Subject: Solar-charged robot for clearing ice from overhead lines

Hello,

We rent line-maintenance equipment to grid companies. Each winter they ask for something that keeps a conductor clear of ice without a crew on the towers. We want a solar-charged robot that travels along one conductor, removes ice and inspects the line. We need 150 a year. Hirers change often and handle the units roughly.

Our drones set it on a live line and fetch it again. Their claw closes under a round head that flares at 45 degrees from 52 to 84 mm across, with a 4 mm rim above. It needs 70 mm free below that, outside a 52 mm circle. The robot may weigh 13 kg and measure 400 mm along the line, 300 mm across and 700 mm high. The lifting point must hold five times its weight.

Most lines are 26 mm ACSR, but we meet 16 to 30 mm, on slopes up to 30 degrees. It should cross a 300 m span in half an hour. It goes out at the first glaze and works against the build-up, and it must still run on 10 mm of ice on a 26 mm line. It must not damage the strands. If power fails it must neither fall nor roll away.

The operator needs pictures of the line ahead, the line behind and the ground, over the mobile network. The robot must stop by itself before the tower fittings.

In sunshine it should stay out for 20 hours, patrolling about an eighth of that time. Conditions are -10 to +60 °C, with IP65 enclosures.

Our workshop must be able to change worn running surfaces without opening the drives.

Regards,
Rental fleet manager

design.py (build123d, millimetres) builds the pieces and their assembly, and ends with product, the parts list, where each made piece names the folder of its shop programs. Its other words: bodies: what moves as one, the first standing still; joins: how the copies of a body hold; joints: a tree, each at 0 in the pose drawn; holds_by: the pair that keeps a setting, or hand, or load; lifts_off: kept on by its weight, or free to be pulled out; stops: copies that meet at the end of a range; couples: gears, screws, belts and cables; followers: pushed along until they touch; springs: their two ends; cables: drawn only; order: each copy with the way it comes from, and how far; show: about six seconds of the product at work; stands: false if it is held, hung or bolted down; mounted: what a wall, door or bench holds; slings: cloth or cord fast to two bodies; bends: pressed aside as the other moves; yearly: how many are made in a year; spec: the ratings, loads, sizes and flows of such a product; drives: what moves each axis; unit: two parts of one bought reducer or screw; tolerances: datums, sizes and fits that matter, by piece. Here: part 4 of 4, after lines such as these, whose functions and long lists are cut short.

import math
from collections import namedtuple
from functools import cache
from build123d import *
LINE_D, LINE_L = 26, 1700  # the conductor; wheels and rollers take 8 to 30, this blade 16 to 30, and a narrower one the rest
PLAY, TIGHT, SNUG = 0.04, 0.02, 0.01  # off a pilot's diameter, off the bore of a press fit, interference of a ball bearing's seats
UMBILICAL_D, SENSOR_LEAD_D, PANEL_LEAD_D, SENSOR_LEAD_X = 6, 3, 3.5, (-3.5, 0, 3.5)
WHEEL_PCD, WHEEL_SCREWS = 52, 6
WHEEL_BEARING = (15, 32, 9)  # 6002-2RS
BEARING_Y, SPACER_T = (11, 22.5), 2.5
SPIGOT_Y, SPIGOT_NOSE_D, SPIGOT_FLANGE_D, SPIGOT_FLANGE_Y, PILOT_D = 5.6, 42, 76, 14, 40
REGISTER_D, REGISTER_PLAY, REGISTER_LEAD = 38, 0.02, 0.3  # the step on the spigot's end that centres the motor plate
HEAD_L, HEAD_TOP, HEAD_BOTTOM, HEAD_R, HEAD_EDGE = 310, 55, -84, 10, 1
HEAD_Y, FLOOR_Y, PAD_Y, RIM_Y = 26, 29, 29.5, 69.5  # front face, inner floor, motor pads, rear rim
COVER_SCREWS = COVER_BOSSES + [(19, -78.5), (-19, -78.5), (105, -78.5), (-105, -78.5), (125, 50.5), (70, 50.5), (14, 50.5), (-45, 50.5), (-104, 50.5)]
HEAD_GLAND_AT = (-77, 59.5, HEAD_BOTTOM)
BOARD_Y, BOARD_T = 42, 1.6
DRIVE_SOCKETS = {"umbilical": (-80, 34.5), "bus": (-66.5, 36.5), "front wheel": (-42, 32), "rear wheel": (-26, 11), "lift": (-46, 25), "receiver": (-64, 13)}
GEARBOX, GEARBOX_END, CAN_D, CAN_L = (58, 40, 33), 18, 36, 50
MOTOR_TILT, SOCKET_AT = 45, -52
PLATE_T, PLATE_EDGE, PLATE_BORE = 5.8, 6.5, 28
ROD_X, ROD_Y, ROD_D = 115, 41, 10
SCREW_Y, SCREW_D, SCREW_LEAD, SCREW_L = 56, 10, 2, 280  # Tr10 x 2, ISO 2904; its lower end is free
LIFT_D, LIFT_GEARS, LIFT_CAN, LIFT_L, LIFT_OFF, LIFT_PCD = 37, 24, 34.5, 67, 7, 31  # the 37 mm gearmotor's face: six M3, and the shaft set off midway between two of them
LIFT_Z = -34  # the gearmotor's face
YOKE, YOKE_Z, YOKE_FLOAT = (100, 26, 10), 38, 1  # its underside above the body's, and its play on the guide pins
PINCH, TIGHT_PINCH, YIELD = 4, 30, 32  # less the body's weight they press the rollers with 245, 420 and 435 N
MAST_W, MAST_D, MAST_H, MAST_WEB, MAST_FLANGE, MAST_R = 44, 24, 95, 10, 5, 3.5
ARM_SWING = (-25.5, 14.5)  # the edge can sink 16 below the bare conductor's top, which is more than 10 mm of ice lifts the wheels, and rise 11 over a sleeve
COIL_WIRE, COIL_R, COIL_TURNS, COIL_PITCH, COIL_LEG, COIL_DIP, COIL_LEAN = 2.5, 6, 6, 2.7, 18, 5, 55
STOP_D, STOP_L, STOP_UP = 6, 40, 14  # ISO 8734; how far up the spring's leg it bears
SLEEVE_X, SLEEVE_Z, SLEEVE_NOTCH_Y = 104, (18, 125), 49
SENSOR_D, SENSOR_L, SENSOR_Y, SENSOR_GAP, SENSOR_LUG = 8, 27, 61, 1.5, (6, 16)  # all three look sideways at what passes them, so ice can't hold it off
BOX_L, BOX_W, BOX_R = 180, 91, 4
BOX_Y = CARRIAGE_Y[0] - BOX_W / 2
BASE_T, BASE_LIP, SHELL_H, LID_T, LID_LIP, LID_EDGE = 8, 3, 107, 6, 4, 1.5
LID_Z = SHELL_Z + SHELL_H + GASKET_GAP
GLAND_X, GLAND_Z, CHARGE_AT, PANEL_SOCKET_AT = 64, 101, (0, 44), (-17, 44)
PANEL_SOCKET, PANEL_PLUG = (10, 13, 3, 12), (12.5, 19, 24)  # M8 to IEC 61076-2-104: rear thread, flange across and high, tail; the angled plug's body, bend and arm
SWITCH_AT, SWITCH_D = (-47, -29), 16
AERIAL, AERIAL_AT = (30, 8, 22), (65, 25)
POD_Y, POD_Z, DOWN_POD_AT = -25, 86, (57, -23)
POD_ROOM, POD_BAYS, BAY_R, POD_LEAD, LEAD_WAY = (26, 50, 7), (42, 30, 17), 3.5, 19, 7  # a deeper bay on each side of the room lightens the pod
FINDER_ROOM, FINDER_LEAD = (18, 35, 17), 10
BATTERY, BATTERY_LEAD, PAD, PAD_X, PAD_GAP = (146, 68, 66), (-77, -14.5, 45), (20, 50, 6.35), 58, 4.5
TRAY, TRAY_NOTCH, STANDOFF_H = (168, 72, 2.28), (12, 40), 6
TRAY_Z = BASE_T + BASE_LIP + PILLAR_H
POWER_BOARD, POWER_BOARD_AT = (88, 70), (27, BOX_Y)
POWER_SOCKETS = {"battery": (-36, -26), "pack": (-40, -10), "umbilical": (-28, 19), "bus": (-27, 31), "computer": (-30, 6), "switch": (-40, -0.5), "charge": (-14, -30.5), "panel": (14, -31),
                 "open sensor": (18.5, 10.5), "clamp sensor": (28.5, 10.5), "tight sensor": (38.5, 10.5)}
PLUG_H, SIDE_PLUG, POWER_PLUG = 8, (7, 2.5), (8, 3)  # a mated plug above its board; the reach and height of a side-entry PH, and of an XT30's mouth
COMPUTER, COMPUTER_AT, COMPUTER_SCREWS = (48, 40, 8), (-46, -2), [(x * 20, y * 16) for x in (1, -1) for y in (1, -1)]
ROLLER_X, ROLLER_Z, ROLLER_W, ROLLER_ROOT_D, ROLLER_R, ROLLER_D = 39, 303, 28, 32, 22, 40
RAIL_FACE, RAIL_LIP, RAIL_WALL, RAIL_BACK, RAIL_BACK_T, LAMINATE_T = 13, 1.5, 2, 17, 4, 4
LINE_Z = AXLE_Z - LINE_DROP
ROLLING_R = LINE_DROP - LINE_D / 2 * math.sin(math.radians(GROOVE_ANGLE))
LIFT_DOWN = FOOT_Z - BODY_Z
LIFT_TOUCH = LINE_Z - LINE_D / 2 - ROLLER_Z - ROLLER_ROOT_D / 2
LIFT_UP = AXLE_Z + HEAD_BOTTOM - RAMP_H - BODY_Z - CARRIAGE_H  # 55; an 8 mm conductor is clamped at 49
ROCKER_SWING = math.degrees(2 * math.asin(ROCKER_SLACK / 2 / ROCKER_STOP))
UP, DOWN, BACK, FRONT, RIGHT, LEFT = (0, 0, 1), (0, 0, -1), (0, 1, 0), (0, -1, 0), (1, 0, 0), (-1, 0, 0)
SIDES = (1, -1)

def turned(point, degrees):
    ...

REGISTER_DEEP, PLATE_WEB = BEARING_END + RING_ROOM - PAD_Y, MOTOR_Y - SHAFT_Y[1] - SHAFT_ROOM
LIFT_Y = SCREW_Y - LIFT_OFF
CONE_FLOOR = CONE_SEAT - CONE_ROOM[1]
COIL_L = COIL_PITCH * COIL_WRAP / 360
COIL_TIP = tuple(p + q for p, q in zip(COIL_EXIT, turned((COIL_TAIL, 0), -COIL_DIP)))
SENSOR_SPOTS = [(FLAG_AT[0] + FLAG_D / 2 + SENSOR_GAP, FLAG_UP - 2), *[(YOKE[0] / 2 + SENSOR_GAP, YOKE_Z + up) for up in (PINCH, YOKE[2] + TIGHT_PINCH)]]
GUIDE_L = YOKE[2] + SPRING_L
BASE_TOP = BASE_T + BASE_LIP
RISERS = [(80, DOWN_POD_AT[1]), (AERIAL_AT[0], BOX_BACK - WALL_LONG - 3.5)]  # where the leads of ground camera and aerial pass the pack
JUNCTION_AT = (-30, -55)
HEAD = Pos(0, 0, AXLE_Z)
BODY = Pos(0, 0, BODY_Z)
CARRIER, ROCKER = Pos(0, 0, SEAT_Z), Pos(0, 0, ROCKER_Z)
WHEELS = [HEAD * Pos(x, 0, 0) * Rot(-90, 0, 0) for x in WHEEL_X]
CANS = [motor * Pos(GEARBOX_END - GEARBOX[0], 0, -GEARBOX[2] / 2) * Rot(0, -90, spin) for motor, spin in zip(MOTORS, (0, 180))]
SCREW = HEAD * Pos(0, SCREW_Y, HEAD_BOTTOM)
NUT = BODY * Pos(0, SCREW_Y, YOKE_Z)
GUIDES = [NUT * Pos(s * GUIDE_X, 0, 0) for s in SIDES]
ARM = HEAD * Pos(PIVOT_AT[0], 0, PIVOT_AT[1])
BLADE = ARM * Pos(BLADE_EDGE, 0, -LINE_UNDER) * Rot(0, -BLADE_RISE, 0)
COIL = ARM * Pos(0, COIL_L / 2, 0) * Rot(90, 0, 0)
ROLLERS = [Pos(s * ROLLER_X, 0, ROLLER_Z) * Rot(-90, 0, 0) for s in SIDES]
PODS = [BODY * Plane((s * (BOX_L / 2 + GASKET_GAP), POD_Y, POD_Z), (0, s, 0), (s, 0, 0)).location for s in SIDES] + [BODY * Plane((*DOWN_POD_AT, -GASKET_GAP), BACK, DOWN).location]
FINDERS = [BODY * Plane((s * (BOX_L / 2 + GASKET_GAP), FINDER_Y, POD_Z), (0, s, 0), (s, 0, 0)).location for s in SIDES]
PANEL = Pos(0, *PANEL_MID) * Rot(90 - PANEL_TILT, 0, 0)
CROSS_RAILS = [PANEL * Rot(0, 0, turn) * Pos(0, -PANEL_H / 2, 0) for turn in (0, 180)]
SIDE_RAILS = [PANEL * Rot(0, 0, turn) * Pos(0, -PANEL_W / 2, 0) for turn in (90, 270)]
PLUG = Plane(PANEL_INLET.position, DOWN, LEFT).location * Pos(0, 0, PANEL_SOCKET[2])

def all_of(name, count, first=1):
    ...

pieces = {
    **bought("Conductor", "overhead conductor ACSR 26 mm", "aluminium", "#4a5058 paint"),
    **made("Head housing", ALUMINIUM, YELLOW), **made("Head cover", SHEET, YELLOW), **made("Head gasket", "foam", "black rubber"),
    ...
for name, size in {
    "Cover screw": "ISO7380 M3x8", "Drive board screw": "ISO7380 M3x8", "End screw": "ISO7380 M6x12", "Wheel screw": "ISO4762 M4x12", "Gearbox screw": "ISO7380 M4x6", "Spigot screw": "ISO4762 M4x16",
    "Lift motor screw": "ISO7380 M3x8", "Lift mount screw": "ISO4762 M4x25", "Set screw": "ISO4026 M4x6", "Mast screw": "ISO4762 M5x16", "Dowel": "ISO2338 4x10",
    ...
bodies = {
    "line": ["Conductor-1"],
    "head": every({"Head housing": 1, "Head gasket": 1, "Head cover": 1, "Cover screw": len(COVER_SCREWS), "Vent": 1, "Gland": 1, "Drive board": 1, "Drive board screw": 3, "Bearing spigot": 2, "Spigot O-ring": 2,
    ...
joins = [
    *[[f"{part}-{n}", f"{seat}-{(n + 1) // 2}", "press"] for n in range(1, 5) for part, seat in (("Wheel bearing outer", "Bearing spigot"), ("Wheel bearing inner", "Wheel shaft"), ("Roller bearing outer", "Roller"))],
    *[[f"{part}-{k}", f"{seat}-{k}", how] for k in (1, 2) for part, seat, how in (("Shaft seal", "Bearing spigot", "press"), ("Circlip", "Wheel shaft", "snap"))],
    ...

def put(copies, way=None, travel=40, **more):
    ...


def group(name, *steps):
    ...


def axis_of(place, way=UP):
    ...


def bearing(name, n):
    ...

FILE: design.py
def wheel_drive_steps(k):
    return [
        group(f"spigot {k}", put(f"Bearing spigot-{k}"), put(f"Shaft seal-{k}", FRONT), put(bearing("Wheel bearing", 2 * k - 1), BACK), put(f"Bearing spacer-{k}", BACK), put(bearing("Wheel bearing", 2 * k), BACK),
              put(f"Wheel shaft-{k}", FRONT), put(f"Circlip-{k}", BACK), put(f"Spigot O-ring-{k}", BACK)),
        group(f"motor {k}", put([f"Wheel gearbox-{k}", f"Wheel motor-{k}", f"Wheel motor shaft-{k}"]), put(f"Motor plate-{k}", FRONT), put(all_of("Gearbox screw", 4, 4 * k - 3), FRONT)),
        put(f"@spigot {k}", FRONT), put(f"@motor {k}", BACK, 60), put(all_of("Spigot screw", 4, 4 * k - 3), BACK, 60),
    ]


def hub_steps(k):
    return [put(f"Key-{k}", RIGHT, 10), put(f"Wheel hub-{k}", FRONT, 60), put(f"End washer-{k}", FRONT), put(f"End screw-{k}", FRONT), put(f"Tread-{2 * k - 1}", FRONT)]


def flange_steps(k):
    return [put(f"Tread-{2 * k}", FRONT), put(f"Outer flange-{k}", FRONT), put(f"Hub cap-{k}", FRONT), put(all_of("Wheel screw", WHEEL_SCREWS, WHEEL_SCREWS * (k - 1) + 1), FRONT)]


def pod_steps(k):
    out, back = axis_of(PODS[k - 1]), axis_of(PODS[k - 1], DOWN)
    return [group(f"pod {k}", put(f"Camera pod-{k}"), put([f"Lens window-{k}", f"Lamp window-{k}"], out), put(f"Line camera-{k}" if k < 3 else "Ground camera-1", back), put(all_of("Camera screw", 2, 2 * k - 1), back)),
            put(f"Camera grommet-{k}", out), put(f"Pod gasket-{k}", out), put(f"@pod {k}", out), put(all_of("Pod screw", 4, 4 * k - 3), out)]


def finder_steps(k):
    out, back = axis_of(FINDERS[k - 1]), axis_of(FINDERS[k - 1], DOWN)
    return [group(f"finder {k}", put(f"Finder pod-{k}"), put(all_of("Finder window", 2, 2 * k - 1), out), put(f"Range finder-{k}", back)),
            put(f"Lead grommet-{k}", out), put(f"Finder gasket-{k}", out), put(f"@finder {k}", out), put(all_of("Finder screw", 2, 2 * k - 1), out)]


def pin_end(n):
    return [put(f"Pin washer-{n}", FRONT), put(f"Pin screw-{n}", FRONT)]


def roller_steps(k):
    """A mandrel keeps the spacer in line until the axle pushes it out."""
    return [group(f"roller {k}", put(f"Roller-{k}"), put(bearing("Roller bearing", 2 * k - 1), FRONT), put(f"Roller spacer-{k}", BACK), put(bearing("Roller bearing", 2 * k), BACK)),
            put(f"@roller {k}", FRONT), *pin_end(k + 1)]


PANEL_BACK = axis_of(PANEL, DOWN)
order = [
    put("Head housing-1"), put("Vent-1", RIGHT), put("Gland-1", DOWN), put(all_of("Dowel", 2), UP),
    # the receiver's lead goes in with its grommets while the head is empty, and is drawn up through mast and cone
    put("Lead grommet-4", path=[[0, 0, -10], [0, 50, 0]]), put("Lead grommet-3", UP), put("Mast O-ring-1", UP), put("Mast-1", UP), put(all_of("Mast screw", 4), UP), put(all_of("Mast O-ring", 3, 2), UP),
    put("Mast cone-1", UP), put(all_of("Cone screw", 2), UP), put("Lead grommet-5", UP), put("Receiver-1", UP), put("Radome O-ring-1", UP), put("Radome-1", UP), put(all_of("Radome screw", 4), UP),
    *wheel_drive_steps(1), *wheel_drive_steps(2),
    group("lift drive", put(["Lift motor-1", "Lift motor shaft-1"]), put("Lift mount-1", DOWN), put(all_of("Lift motor screw", 4), DOWN), put("Coupling-1", DOWN), put("Set screw-2", BACK)),
    put("@lift drive", BACK, 60), put(all_of("Lift mount screw", 2), BACK, 60), put("Drive board-1", BACK), put(all_of("Drive board screw", 3), BACK),
    group("nose", put("Nose-1"), put("Stop pin-1", FRONT), put("Scraper pivot-1", BACK)), put("@nose", FRONT), put(all_of("Nose screw", 3), FRONT), *hub_steps(1), *hub_steps(2),
    group("scraper", put("Scraper arm-1"), put("Scraper blade-1", UP, 60), put(all_of("Blade screw", 2), DOWN), put(all_of("Blade nut", 2), UP),
          put("Bonding strip-1", DOWN), put(all_of("Strip screw", 2), DOWN), put(all_of("Strip nut", 2), UP), put("Scraper spring-1", UP)),
    put("@scraper", FRONT, 60), *pin_end(1), *flange_steps(1), *flange_steps(2), put(all_of("Landing ramp", 2), DOWN), put(all_of("Ramp screw", 2), DOWN),
    group("screw", put("Lead screw-1"), put(bearing("Screw bearing", 1), UP), put("Bearing nut-1", UP)), put("@screw", DOWN), put("Set screw-1", BACK),
    put("Bearing retainer-1", DOWN, SCREW_L + 10), put(all_of("Retainer screw", 2), DOWN), put("Upper bellows-1", DOWN, SCREW_L + 10), put(all_of("Guide rod", 2), DOWN),
    group("body",
          # ground camera and aerial come first: their leads lie ready in the collar's notches when the pack goes in
          put("Body base-1"), put("Camera grommet-4", UP), *pod_steps(3), put("Aerial-1", DOWN), put(all_of("Pillar", 4), UP), put(all_of("Battery pad", 2), UP, 80),
          group("pack", put("Battery-1"), put("Battery collar-1", DOWN), put(all_of("Battery pad", 2, 3), UP)), put("@pack", UP, 80),
          group("tray", put("Tray-1"), put(all_of("Standoff", 4), UP), put("Computer-1", UP), put(all_of("Module screw", 8), DOWN), put("Power board-1", UP), put(all_of("Power board nut", 4), UP)),
          put("@tray", UP), put(all_of("Tray screw", 4), UP), put("Body gasket-1", UP, 110),
          group("shell", put("Body shell-1"), put(["Gland-2", "Sensor gland-1"], BACK), put(all_of("Gland nut", 2), FRONT, 15), put("Vent-2", FRONT), put(all_of("Dowel", 2, 3), BACK),
                put("Charging socket-1", LEFT), put("Panel socket-1", LEFT)),
          put("@shell", UP, 110), put(all_of("Base screw", 4), DOWN), *pod_steps(1), *pod_steps(2), *finder_steps(1), *finder_steps(2),
          group("carriage", put("Carriage-1"), put(["Rod bush-1", "Rod bush-3"], DOWN), put(["Rod bush-2", "Rod bush-4"], UP), put(all_of("Limit sensor", 3), RIGHT, 12), put(all_of("Sensor nut", 3), RIGHT, 22),
                group("yoke", put("Nut yoke-1"), put("Lead nut-1", DOWN), put(all_of("Nut screw", 2), UP), put(all_of("Guide pin", 2), UP), put(all_of("Guide washer", 2), DOWN), put(all_of("Guide screw", 2), DOWN),
                      put(all_of("Roller spring", 2), UP, GUIDE_L)),
                put("@yoke", BACK), put(all_of("Beam screw", 2), UP)),  # a press holds the springs short meanwhile
          put("@carriage", BACK), put(all_of("Body screw", 4), BACK),
          # the sensors' leads and the umbilical now pass their glands, and every lead of the box is plugged in before the lid shuts it
          put("Body gasket-2", UP), group("lid", put("Body lid-1"), put(all_of("Carrier dowel", 2), UP), put("Main switch-1", UP), put("Switch nut-1", DOWN)), put("@lid", UP), put(all_of("Lid screw", 4), UP),
          group("carrier", put("Roller carrier-1"), put("Guide bush-1", BACK), put("Guide bush-2", FRONT)), put("@carrier", UP), put(all_of("Carrier screw", 2), UP),
          group("rocker", put("Roller rocker-1"), put("Rocker stop-1", FRONT), put(["Rocker pivot-1", *all_of("Roller axle", 2)], BACK), *roller_steps(1), *roller_steps(2)), put("@rocker", BACK), *pin_end(4)),
    put("@body", DOWN, 360), put("Lower bellows-1", DOWN, 100),
    group("foot", put("Foot-1"), put("Flag pin-1", UP)), put("@foot", DOWN), put(all_of("Rod screw", 2), DOWN), put(all_of("Pinch screw", 2), RIGHT), put(all_of("Pinch screw", 2, 3), LEFT),
    put("Head gasket-1", BACK), put("Head cover-1", BACK), put(all_of("Cover screw", len(COVER_SCREWS)), BACK),  # once the umbilical's upper end is plugged in
    group("panel", put("Laminate-1"), *[put(f"{name}-{k + 1}", axis_of(at, FRONT)) for name, places in (("Cross rail", CROSS_RAILS), ("Side rail", SIDE_RAILS)) for k, at in enumerate(places)],
          put(all_of("Corner plate", 4), PANEL_BACK), put(all_of("Corner screw", 8), PANEL_BACK), put(["Right bracket-1", "Left bracket-1"], PANEL_BACK), put(all_of("Rail screw", 4), PANEL_BACK)),
    put("@panel", FRONT, 120), put(all_of("Bracket screw", 4), RIGHT), put(all_of("Bracket screw", 4, 5), LEFT), put("Panel plug-1", LEFT),
    put("Conductor-1", RIGHT, LINE_L),  # in use the robot is set on the conductor from the side, with the body lowered
]


def spot(place, point=(0, 0, 0)):
    return [round(v, 2) for v in (place * Pos(point)).position]


def laid(body, d, *corners):
    """The points and directions of a cable that runs from corner to corner, in bends of a little over three diameters."""
    corners = [Vector(corner) for corner in corners]
    ways = [(b - a).normalized() for a, b in zip(corners, corners[1:])]
    points = [(corners[0], ways[0])]
    for corner, before, after in zip(corners[1:], ways, ways[1:]):
        reach = 3.1 * d * math.tan(math.radians(before.get_angle(after) / 2))
        points += [(corner - before * reach, before), (corner + after * reach, after)]
    points.append((corners[-1], ways[-1]))
    return [[body, [round(v, 2) for v in at], [round(v, 3) for v in way]] for at, way in points]


def cable(d, finish, body, place, *corners):
    return {"d": d, "finish": finish + " rubber", "through": laid(body, d, *[spot(place, corner) for corner in corners])}


def down_to(x, y, z, level):
    """The last two corners of a lead in the body that drops into its socket."""
    return (x, y, level), (x, y, z)


POWER_TOP, COMPUTER_TOP, LEAD_LEVEL = TRAY_Z + TRAY[2] + STANDOFF_H + BOARD_T, TRAY_Z + TRAY[2] + COMPUTER[2], 114
POWER = {name: (POWER_BOARD_AT[0] + x, POWER_BOARD_AT[1] + y) for name, (x, y) in POWER_SOCKETS.items()}
SIDE_ENTRY = {name: (POWER[name][0] - POWER_PLUG[0], POWER[name][1], POWER_TOP + POWER_PLUG[1]) for name in ("battery", "umbilical")}
SENSOR_ENTRY = [[(x, y + out, POWER_TOP + SIDE_PLUG[1]) for out in (SIDE_PLUG[0] + 4.5, SIDE_PLUG[0])] for x, y in (POWER[f"{name} sensor"] for name in ("open", "clamp", "tight"))]
SENSOR_TAILS = [(x + SENSOR_L, SENSOR_Y, z) for x, z in SENSOR_SPOTS]
TOP_ENTRY = {name: down_to(x, y, POWER_TOP + PLUG_H, LEAD_LEVEL) for name, (x, y) in POWER.items()}
PORTS = {name: down_to(COMPUTER_AT[0] + x, COMPUTER_AT[1] + y, COMPUTER_TOP, level) for name, (x, y, level) in {
    "board": (14, -5, LEAD_LEVEL), "front camera": (14, -15, LEAD_LEVEL + 2), "ground camera": (8, -9, LEAD_LEVEL + 2), "rear camera": (-20, -17, POD_Z + POD_LEAD),
    "front finder": (20, 2, LEAD_LEVEL + 2), "aerial": (14, 4, LEAD_LEVEL + 2), "rear finder": (-21, 0, POD_Z + 20)}.items()}
DRIVE_TOP, BOARD_LEVEL = BOARD_Y + BOARD_T, RIM_Y - 6
DRIVE = {name: ((x, BOARD_LEVEL, z), (x, DRIVE_TOP + PLUG_H, z)) for name, (x, z) in DRIVE_SOCKETS.items()}
HEAD_ENTRY = (DRIVE_SOCKETS["umbilical"][0] - POWER_PLUG[0], DRIVE_TOP + POWER_PLUG[1], DRIVE_SOCKETS["umbilical"][1])
MOTOR_LEADS = [[spot(HEAD.inverse() * can, (0, CAN_D / 2 + 3 + out, GEARBOX_END - GEARBOX[0] - SOCKET_AT)) for out in (0, 12)] for can in CANS]
CAMERA_LEADS = [[spot(BODY.inverse() * pod, (0, POD_LEAD, z)) for z in (POD_ROOM[2] - BOARD_T - 4, -12)] for pod in PODS]
FINDER_LEADS = [[spot(BODY.inverse() * pod, (0, FINDER_LEAD, z)) for z in (0, -11)] for pod in FINDERS]
JUNCTION_LEAD = [spot(BODY.inverse() * PANEL, (JUNCTION_AT[0], JUNCTION_AT[1] - 20 - out, -RAIL_LIP - LAMINATE_T - 9)) for out in (0, 22)]
PACK_LEAD, UMBILICAL_Y = spot(Pos(0, BOX_Y, BASE_TOP + PAD_GAP), BATTERY_LEAD), POWER["umbilical"][1]
SENSOR_WAYS = [GLAND_X + x for x in SENSOR_LEAD_X]
INLET_LEAD, PLUG_LEAD = (9.5 - BOX_L / 2, PANEL_SOCKET_AT[0], PANEL_SOCKET_AT[1] + 4), spot(BODY.inverse() * PLUG, (PANEL_PLUG[2], 0, PANEL_PLUG[1]))
SWITCH_LEAD, CHARGE_LEAD = (SWITCH_AT[0] + 4, SWITCH_AT[1], LID_Z + LID_T - 24.5), (8.5 - BOX_L / 2, CHARGE_AT[0], CHARGE_AT[1] + 5)

# Supply rails
#   12.8 V, 15 A fuse: battery -> XT30 -> shunt of the charge gauge.
#   source rail, 12.4 to 14.6 V, fed through a diode each by the battery, by the panel (6 V, 1.7 A; M8 plug; a step-up converter to 14.2 V, which pauses whenever the panel sags under 5.6 V),
#     and on the ground by a 3 A mains charger (charging socket, 4 A fuse; 5 hours). Its only way into the cells is the charge switch, a MOSFET that is off unless the keeper holds it on.
#   source rail, 3 A fuse: the pack's heater (0.8 A), the keeper, and the main switch, so panel or charger warm a cold pack first. The switch feeds the 5 V rail and the relay's coil, so it cuts all drives.
#   12.8 V switched, 8.6 A peak: 16 A relay -> XT30 -> umbilical (2 x 1.5 mm2, bus pair, screen) -> XT30 -> drive board, with a 4 A fuse for each wheel and 2 A for lift and logic; 0.5 A fuse -> limit sensors.
#   5 V, 1.5 A: power board's step-down converter -> computer -> three cameras, two range finders. 5 V, 120 mA: drive board's regulator -> controller, bus, encoder, receiver.
# Loads and signals
#   wheel motors, 2.1 A rated, 3.3 A peak each: driver and Hall encoder inside; 7-core leads to the drive board (two pins for each pole, speed, direction, pulses).
#   lift motor, 1.1 A rated, 2 A limited: H-bridge on the drive board; its 6-core lead also carries the encoder. The worm gears and the lead screw may creep when the line vibrates; the brakes that they need are still missing, here too.
#   keeper, a small controller on the power board that never sleeps: it reads gauge and thermistor, holds the charge switch off under 3 C or when full, runs the heater, and shuts the 5 V rail off between patrols.
#     At 20% of charge it has the robot park and report; the rest is kept to open the clamp for the drone, which takes under 0.2 Wh.
#   positioning receiver: serial lead down the mast to the drive board. Drive board to computer: RS-485 pair in the umbilical, ended and guarded at both ends,
#     and biased to 0.28 V at rest on the power board; the drive board stops all motors when it hears no good frame for 0.1 s.
#   limit sensors (open, clamped, tight): 3-core leads to the power board, on to the computer. Cameras, range finders and aerial: their own leads to the computer.
#   bond: one screw of each board ties its return to its housing, and the umbilical's screen joins both.
cables = [
    cable(4.5, "red", "body", BODY, PACK_LEAD, (*PACK_LEAD[:2], SIDE_ENTRY["battery"][2]), (-57, *SIDE_ENTRY["battery"][1:]), SIDE_ENTRY["battery"]),
    cable(2.5, "grey", "body", BODY, (PACK_LEAD[0], PACK_LEAD[1] + 3.7, PACK_LEAD[2]), (PACK_LEAD[0], PACK_LEAD[1] + 3.7, 76), (-78, -17, 90), (-78, -17, 110), (-50, -16, 110), (-28, -22.5, LEAD_LEVEL), *TOP_ENTRY["pack"]),
    # the panel's lead hangs in a drip loop and plugs in from outside, so the panel comes off with the box shut
    cable(PANEL_LEAD_D, "black", "body", BODY, *JUNCTION_LEAD, (-50, -90, -14), (*PLUG_LEAD[:2], -14), PLUG_LEAD),
    cable(3, "black", "body", BODY, INLET_LEAD, (*INLET_LEAD[:2], 58), (-81, BOX_Y, 76), (-81, BOX_Y, LEAD_LEVEL), (-40, -13, LEAD_LEVEL), (0, -32, LEAD_LEVEL), *TOP_ENTRY["panel"]),
    cable(3, "red", "body", BODY, CHARGE_LEAD, (*CHARGE_LEAD[:2], 106), (-45, -8, 106), (-24, -32, 109), (-4, -43, LEAD_LEVEL), *TOP_ENTRY["charge"]),
    # the switch's lead lies in a loop, so that the lid can be set aside
    cable(2, "red", "body", BODY, SWITCH_LEAD, (-33, *SWITCH_LEAD[1:]), (-31, -42, 106), (-36, -52, 107), (-72, -52, 107), (-70, -39, 111), (-30, -44, LEAD_LEVEL), (-6, -26, LEAD_LEVEL - 3), (*POWER["switch"], LEAD_LEVEL - 3), TOP_ENTRY["switch"][1]),
    cable(3, "grey", "body", BODY, *reversed(PORTS["board"]), *TOP_ENTRY["computer"]),
    *[cable(SENSOR_LEAD_D, "black", "body", BODY, tail, (out, *tail[1:]), *rise, (x, y, GLAND_Z), (x, 22, GLAND_Z), *entry) for tail, x, entry, (out, y, rise) in zip(SENSOR_TAILS, SENSOR_WAYS, SENSOR_ENTRY, (
        (97, 74, [(97, 74, 56), (SENSOR_WAYS[0], 74, 80)]), (90, 70, [(90, 70, 60), (SENSOR_WAYS[1], 70, 82)]), (91, 64, [(93.5, 64, GLAND_Z)])))],
    cable(2, "grey", "body", BODY, *CAMERA_LEADS[0], (62, -22, LEAD_LEVEL + 2), *PORTS["front camera"]),
    cable(2, "grey", "body", BODY, *CAMERA_LEADS[1], *PORTS["rear camera"]),
    cable(2, "grey", "body", BODY, CAMERA_LEADS[2][0], (*CAMERA_LEADS[2][0][:2], 13), (*RISERS[0], 22), (*RISERS[0], 90), (72, -14, LEAD_LEVEL + 2), *PORTS["ground camera"]),
    cable(2, "grey", "body", BODY, *FINDER_LEADS[0], (72, 6, LEAD_LEVEL + 2), *PORTS["front finder"]),
    cable(2, "grey", "body", BODY, *FINDER_LEADS[1], (-76, 12, POD_Z + 20), *PORTS["rear finder"]),
    cable(1.8, "black", "body", BODY, (*AERIAL_AT, BASE_TOP - 1), (*AERIAL_AT, 14), (*RISERS[1], 22), (*RISERS[1], 76), (46, 26, 90), (40, 12, LEAD_LEVEL + 2), *PORTS["aerial"]),
    {"d": UMBILICAL_D, "finish": "black rubber", "through":
        laid("body", UMBILICAL_D, *[spot(BODY, corner) for corner in (SIDE_ENTRY["umbilical"], (-14, *SIDE_ENTRY["umbilical"][1:]), (-22, UMBILICAL_Y, GLAND_Z), (-GLAND_X, UMBILICAL_Y, GLAND_Z), (-GLAND_X, 73, GLAND_Z), (-GLAND_X, 73, GLAND_Z - 20))])
        + [["body", spot(BODY, (-84, 74, 10)), LEFT], ["body", spot(BODY, (-104, 74, 60)), UP]]
        + laid("head", UMBILICAL_D, *[spot(HEAD, corner) for corner in ((*HEAD_GLAND_AT[:2], HEAD_BOTTOM - 22), (*HEAD_GLAND_AT[:2], -64), (-134, 56, -18), (-134, *HEAD_ENTRY[1:]), HEAD_ENTRY)])},
    # the bus pair leaves the umbilical behind each of its plugs
    cable(2, "grey", "body", BODY, (-20, UMBILICAL_Y, GLAND_Z + 1), (-20, UMBILICAL_Y, LEAD_LEVEL - 2), (*POWER["bus"], LEAD_LEVEL - 2), TOP_ENTRY["bus"][1]),
    cable(2, "grey", "head", HEAD, (-100, HEAD_ENTRY[1] + UMBILICAL_D / 2, HEAD_ENTRY[2]), (-100, BOARD_LEVEL, HEAD_ENTRY[2]), *DRIVE["bus"]),
    cable(3.5, "black", "head", HEAD, *MOTOR_LEADS[0], (28, BOARD_LEVEL, DRIVE_SOCKETS["front wheel"][1]), *DRIVE["front wheel"]),
    cable(3.5, "black", "head", HEAD, *MOTOR_LEADS[1], (-26, BOARD_LEVEL, -9), *DRIVE["rear wheel"]),
    cable(2.5, "grey", "head", HEAD, (-15.5, LIFT_Y, LIFT_Z + LIFT_L - 7.5), (-24, LIFT_Y, LIFT_Z + LIFT_L - 7.5), (-32, BOARD_LEVEL, 25), *DRIVE["lift"]),
    cable(2, "grey", "head", HEAD, (0, ROD_Y, HEAD_TOP + MAST_H + CONE_FLOOR), (0, ROD_Y, 37), (-20, 57, 36), (-52, 58, 36), *DRIVE["receiver"]),
]

RUN, SPAN = 360, (LINE_L - HEAD_L) / 2
product = {
    "name": "Power line de-icing robot",
    "yearly": 150,
    "pieces": pieces,
    "bodies": bodies,
    "joins": joins,
    "joints": [
        {"name": "travel", "type": "slide", "on": "line", "moves": "head", "at": [0, 0, LINE_Z], "axis": RIGHT, "range": [-SPAN, SPAN], "lifts_off": True},
        {"name": "front wheel", "type": "hinge", "on": "head", "moves": "front wheel", "at": spot(WHEELS[0], (0, 0, BEARING_Y[1])), "axis": BACK},
        {"name": "rear wheel", "type": "hinge", "on": "head", "moves": "rear wheel", "at": spot(WHEELS[1], (0, 0, BEARING_Y[1])), "axis": BACK},
        # The lift closes by its encoder to PINCH on the bare conductor, whose diameter is a setting, and the clamp sensor confirms the grip. Ice and sleeves only add to the springs' travel,
        # so the pinch stays when they go; at the tight sensor the lift halts or backs off. Its last stretch is for thinner conductors.
        # On steep spans it closes to 24 instead of PINCH. On a 16 mm conductor that takes the yoke to 59; the range given here is for unloaded springs.
        {"name": "lift", "type": "slide", "on": "head", "moves": "yoke", "at": spot(NUT), "axis": UP, "range": [LIFT_DOWN, LIFT_UP]},
        {"name": "lead screw", "type": "hinge", "on": "head", "moves": "screw", "at": spot(SCREW), "axis": UP},
        {"name": "roller springs", "type": "slide", "on": "yoke", "moves": "body", "at": spot(BODY, (0, ROD_Y, sum(SLEEVE_Z) / 2)), "axis": UP, "range": [-YIELD, 0], "holds_by": "load"},
        {"name": "rocker", "type": "hinge", "on": "body", "moves": "rocker", "at": spot(ROCKER), "axis": BACK, "range": [-ROCKER_SWING, ROCKER_SWING], "holds_by": "load"},
        {"name": "front roller", "type": "hinge", "on": "rocker", "moves": "front roller", "at": spot(ROLLERS[0]), "axis": BACK},
        {"name": "rear roller", "type": "hinge", "on": "rocker", "moves": "rear roller", "at": spot(ROLLERS[1]), "axis": BACK},
        {"name": "scraper", "type": "hinge", "on": "head", "moves": "scraper", "at": spot(ARM), "axis": FRONT, "range": list(ARM_SWING), "holds_by": "load"},
    ],
    "stops": [
        {"joint": "lift", "at": LIFT_DOWN, "between": ["Carriage-1", "Foot-1"]}, {"joint": "lift", "at": LIFT_UP, "between": ["Carriage-1", "Landing ramp-1"]},
        {"joint": "roller springs", "at": 0, "between": ["Nut yoke-1", "Guide washer-1"]}, {"joint": "roller springs", "at": -YIELD, "between": ["Nut yoke-1", "Guide pin-1"]},
        *[{"joint": "rocker", "at": s * ROCKER_SWING, "between": ["Rocker stop-1", "Roller carrier-1"]} for s in SIDES],
        *[{"joint": "scraper", "at": end, "between": ["Scraper arm-1", "Stop pin-1"]} for end in ARM_SWING],
    ],
    "followers": [{"joint": "scraper", "between": ["Scraper blade-1", "Conductor-1"], "toward": -1}],  # its spring presses the edge down with 26 N
    "bends": [["Bonding strip-1", "Conductor-1"]],
    "slings": [["Upper bellows-1", "head", "yoke"], ["Lower bellows-1", "head", "yoke"]],
    "couples": [
        {"follows": "lead screw", "drive": "lift", "ratio": -360 / SCREW_LEAD, "between": ["Lead screw-1", "Lead nut-1"], "unit": True},
        {"follows": "front wheel", "drive": "travel", "between": ["Tread-1", "Conductor-1"], "friction": True, "ratio": math.degrees(1 / ROLLING_R)},
        {"follows": "rear wheel", "drive": "travel", "between": ["Tread-3", "Conductor-1"], "friction": True, "ratio": math.degrees(1 / ROLLING_R)},
    ],
    "drives": [  # a slope of 30 degrees asks 1.9 N m of each wheel; on a steep span it is set to cut downhill, and climbs back in its cleared track. Clamping asks 305 N of the lift, 436 on steep spans and 475 on 10 mm of ice
        *[{"joint": joint, "by": [f"Wheel gearbox-{k}", f"Wheel motor shaft-{k}"], "rated": 3.2, "peak": 5, "speed": 216} for k, joint in ((1, "front wheel"), (2, "rear wheel"))],
        {"joint": "lift", "by": ["Lift motor-1", "Lift motor shaft-1"], "rated": 490, "peak": 880, "speed": 4},
    ],
    "springs": [
        *[{"copy": f"Roller spring-{k + 1}", "from": ["yoke", spot(at, (0, 0, YOKE[2]))], "to": ["body", spot(at, (0, 0, GUIDE_L))]} for k, at in enumerate(GUIDES)],
        {"copy": "Scraper spring-1", "from": ["head", spot(COIL, (*turned((-COIL_R, STOP_UP), -COIL_LEAN), 0))], "to": ["scraper", spot(COIL, (*COIL_TIP, COIL_L))]},
    ],

    "tolerances": {  # the chain from the wheel bearings to the gearbox's shaft
        "Bearing spigot": {"datums": [[SPIGOT_NOSE_D / 2 + 1, 0, HEAD_Y], [(WHEEL_BEARING[1] - SNUG) / 2, 0, BEARING_Y[1]]],
                           "features": [{"at": [0, 0, PAD_Y + REGISTER_DEEP / 2], "d": REGISTER_D - REGISTER_PLAY, "size": "js7", "position": 0.02}]},
        "Motor plate": {"datums": [[0, REGISTER_D / 2 + PLATE_EDGE, PLATE_T], [-REGISTER_D / 2, 0, PLATE_T - REGISTER_DEEP / 2]],
                        "features": [{"at": [0, 0, PLATE_T - REGISTER_DEEP / 2], "d": REGISTER_D, "size": "H7"}, {"at": [0, 0, PLATE_WEB / 2], "size": "JS7", "position": 0.02}]},
    },
    "cables": cables,
    "order": order,
    "show": [
        {"move": {"lift": LIFT_DOWN}, "seconds": 1},
        {"move": {"lift": LIFT_TOUCH}, "seconds": 1.2},
        {"move": {"lift": LIFT_TOUCH + PINCH, "roller springs": -PINCH}, "seconds": 0.4},
        {"move": {"travel": -RUN, "front roller": math.degrees(2 * RUN / ROLLER_ROOT_D), "rear roller": math.degrees(2 * RUN / ROLLER_ROOT_D)}, "seconds": 1.6},
        {"move": {"travel": 0, "front roller": 0, "rear roller": 0}, "seconds": 1.6},
        {"move": {"lift": LIFT_TOUCH, "roller springs": 0}, "seconds": 0.3},
        {"move": {"lift": 0}, "seconds": 0.4},
    ],
    "stands": False,
    "mounted": ["Conductor-1"],
    "spec": {
        "grams": 11800 + 2400,  # the robot and the piece of conductor
        "volts": 12.8, "ip": 65,
        "run_hours": 20,
        "hot": {"Battery-1": 35},  # the heater film only warms the cells for charging
        "loads": [
            {"joint": "front wheel", "newton_metres": 5}, {"joint": "lift", "newtons": 490}, {"on": "Mast cone-1", "newtons": 580, "way": UP},  # five times the robot's weight
            {"on": "Roller-1", "newtons": 435, "way": DOWN},  # a lump of ice under one roller
            *[{"on": "Scraper blade-1", "newtons": 177, "way": way, "at": spot(BLADE)} for way in (LEFT, RIGHT)],  # both wheels at their peak
        ],
    },
}
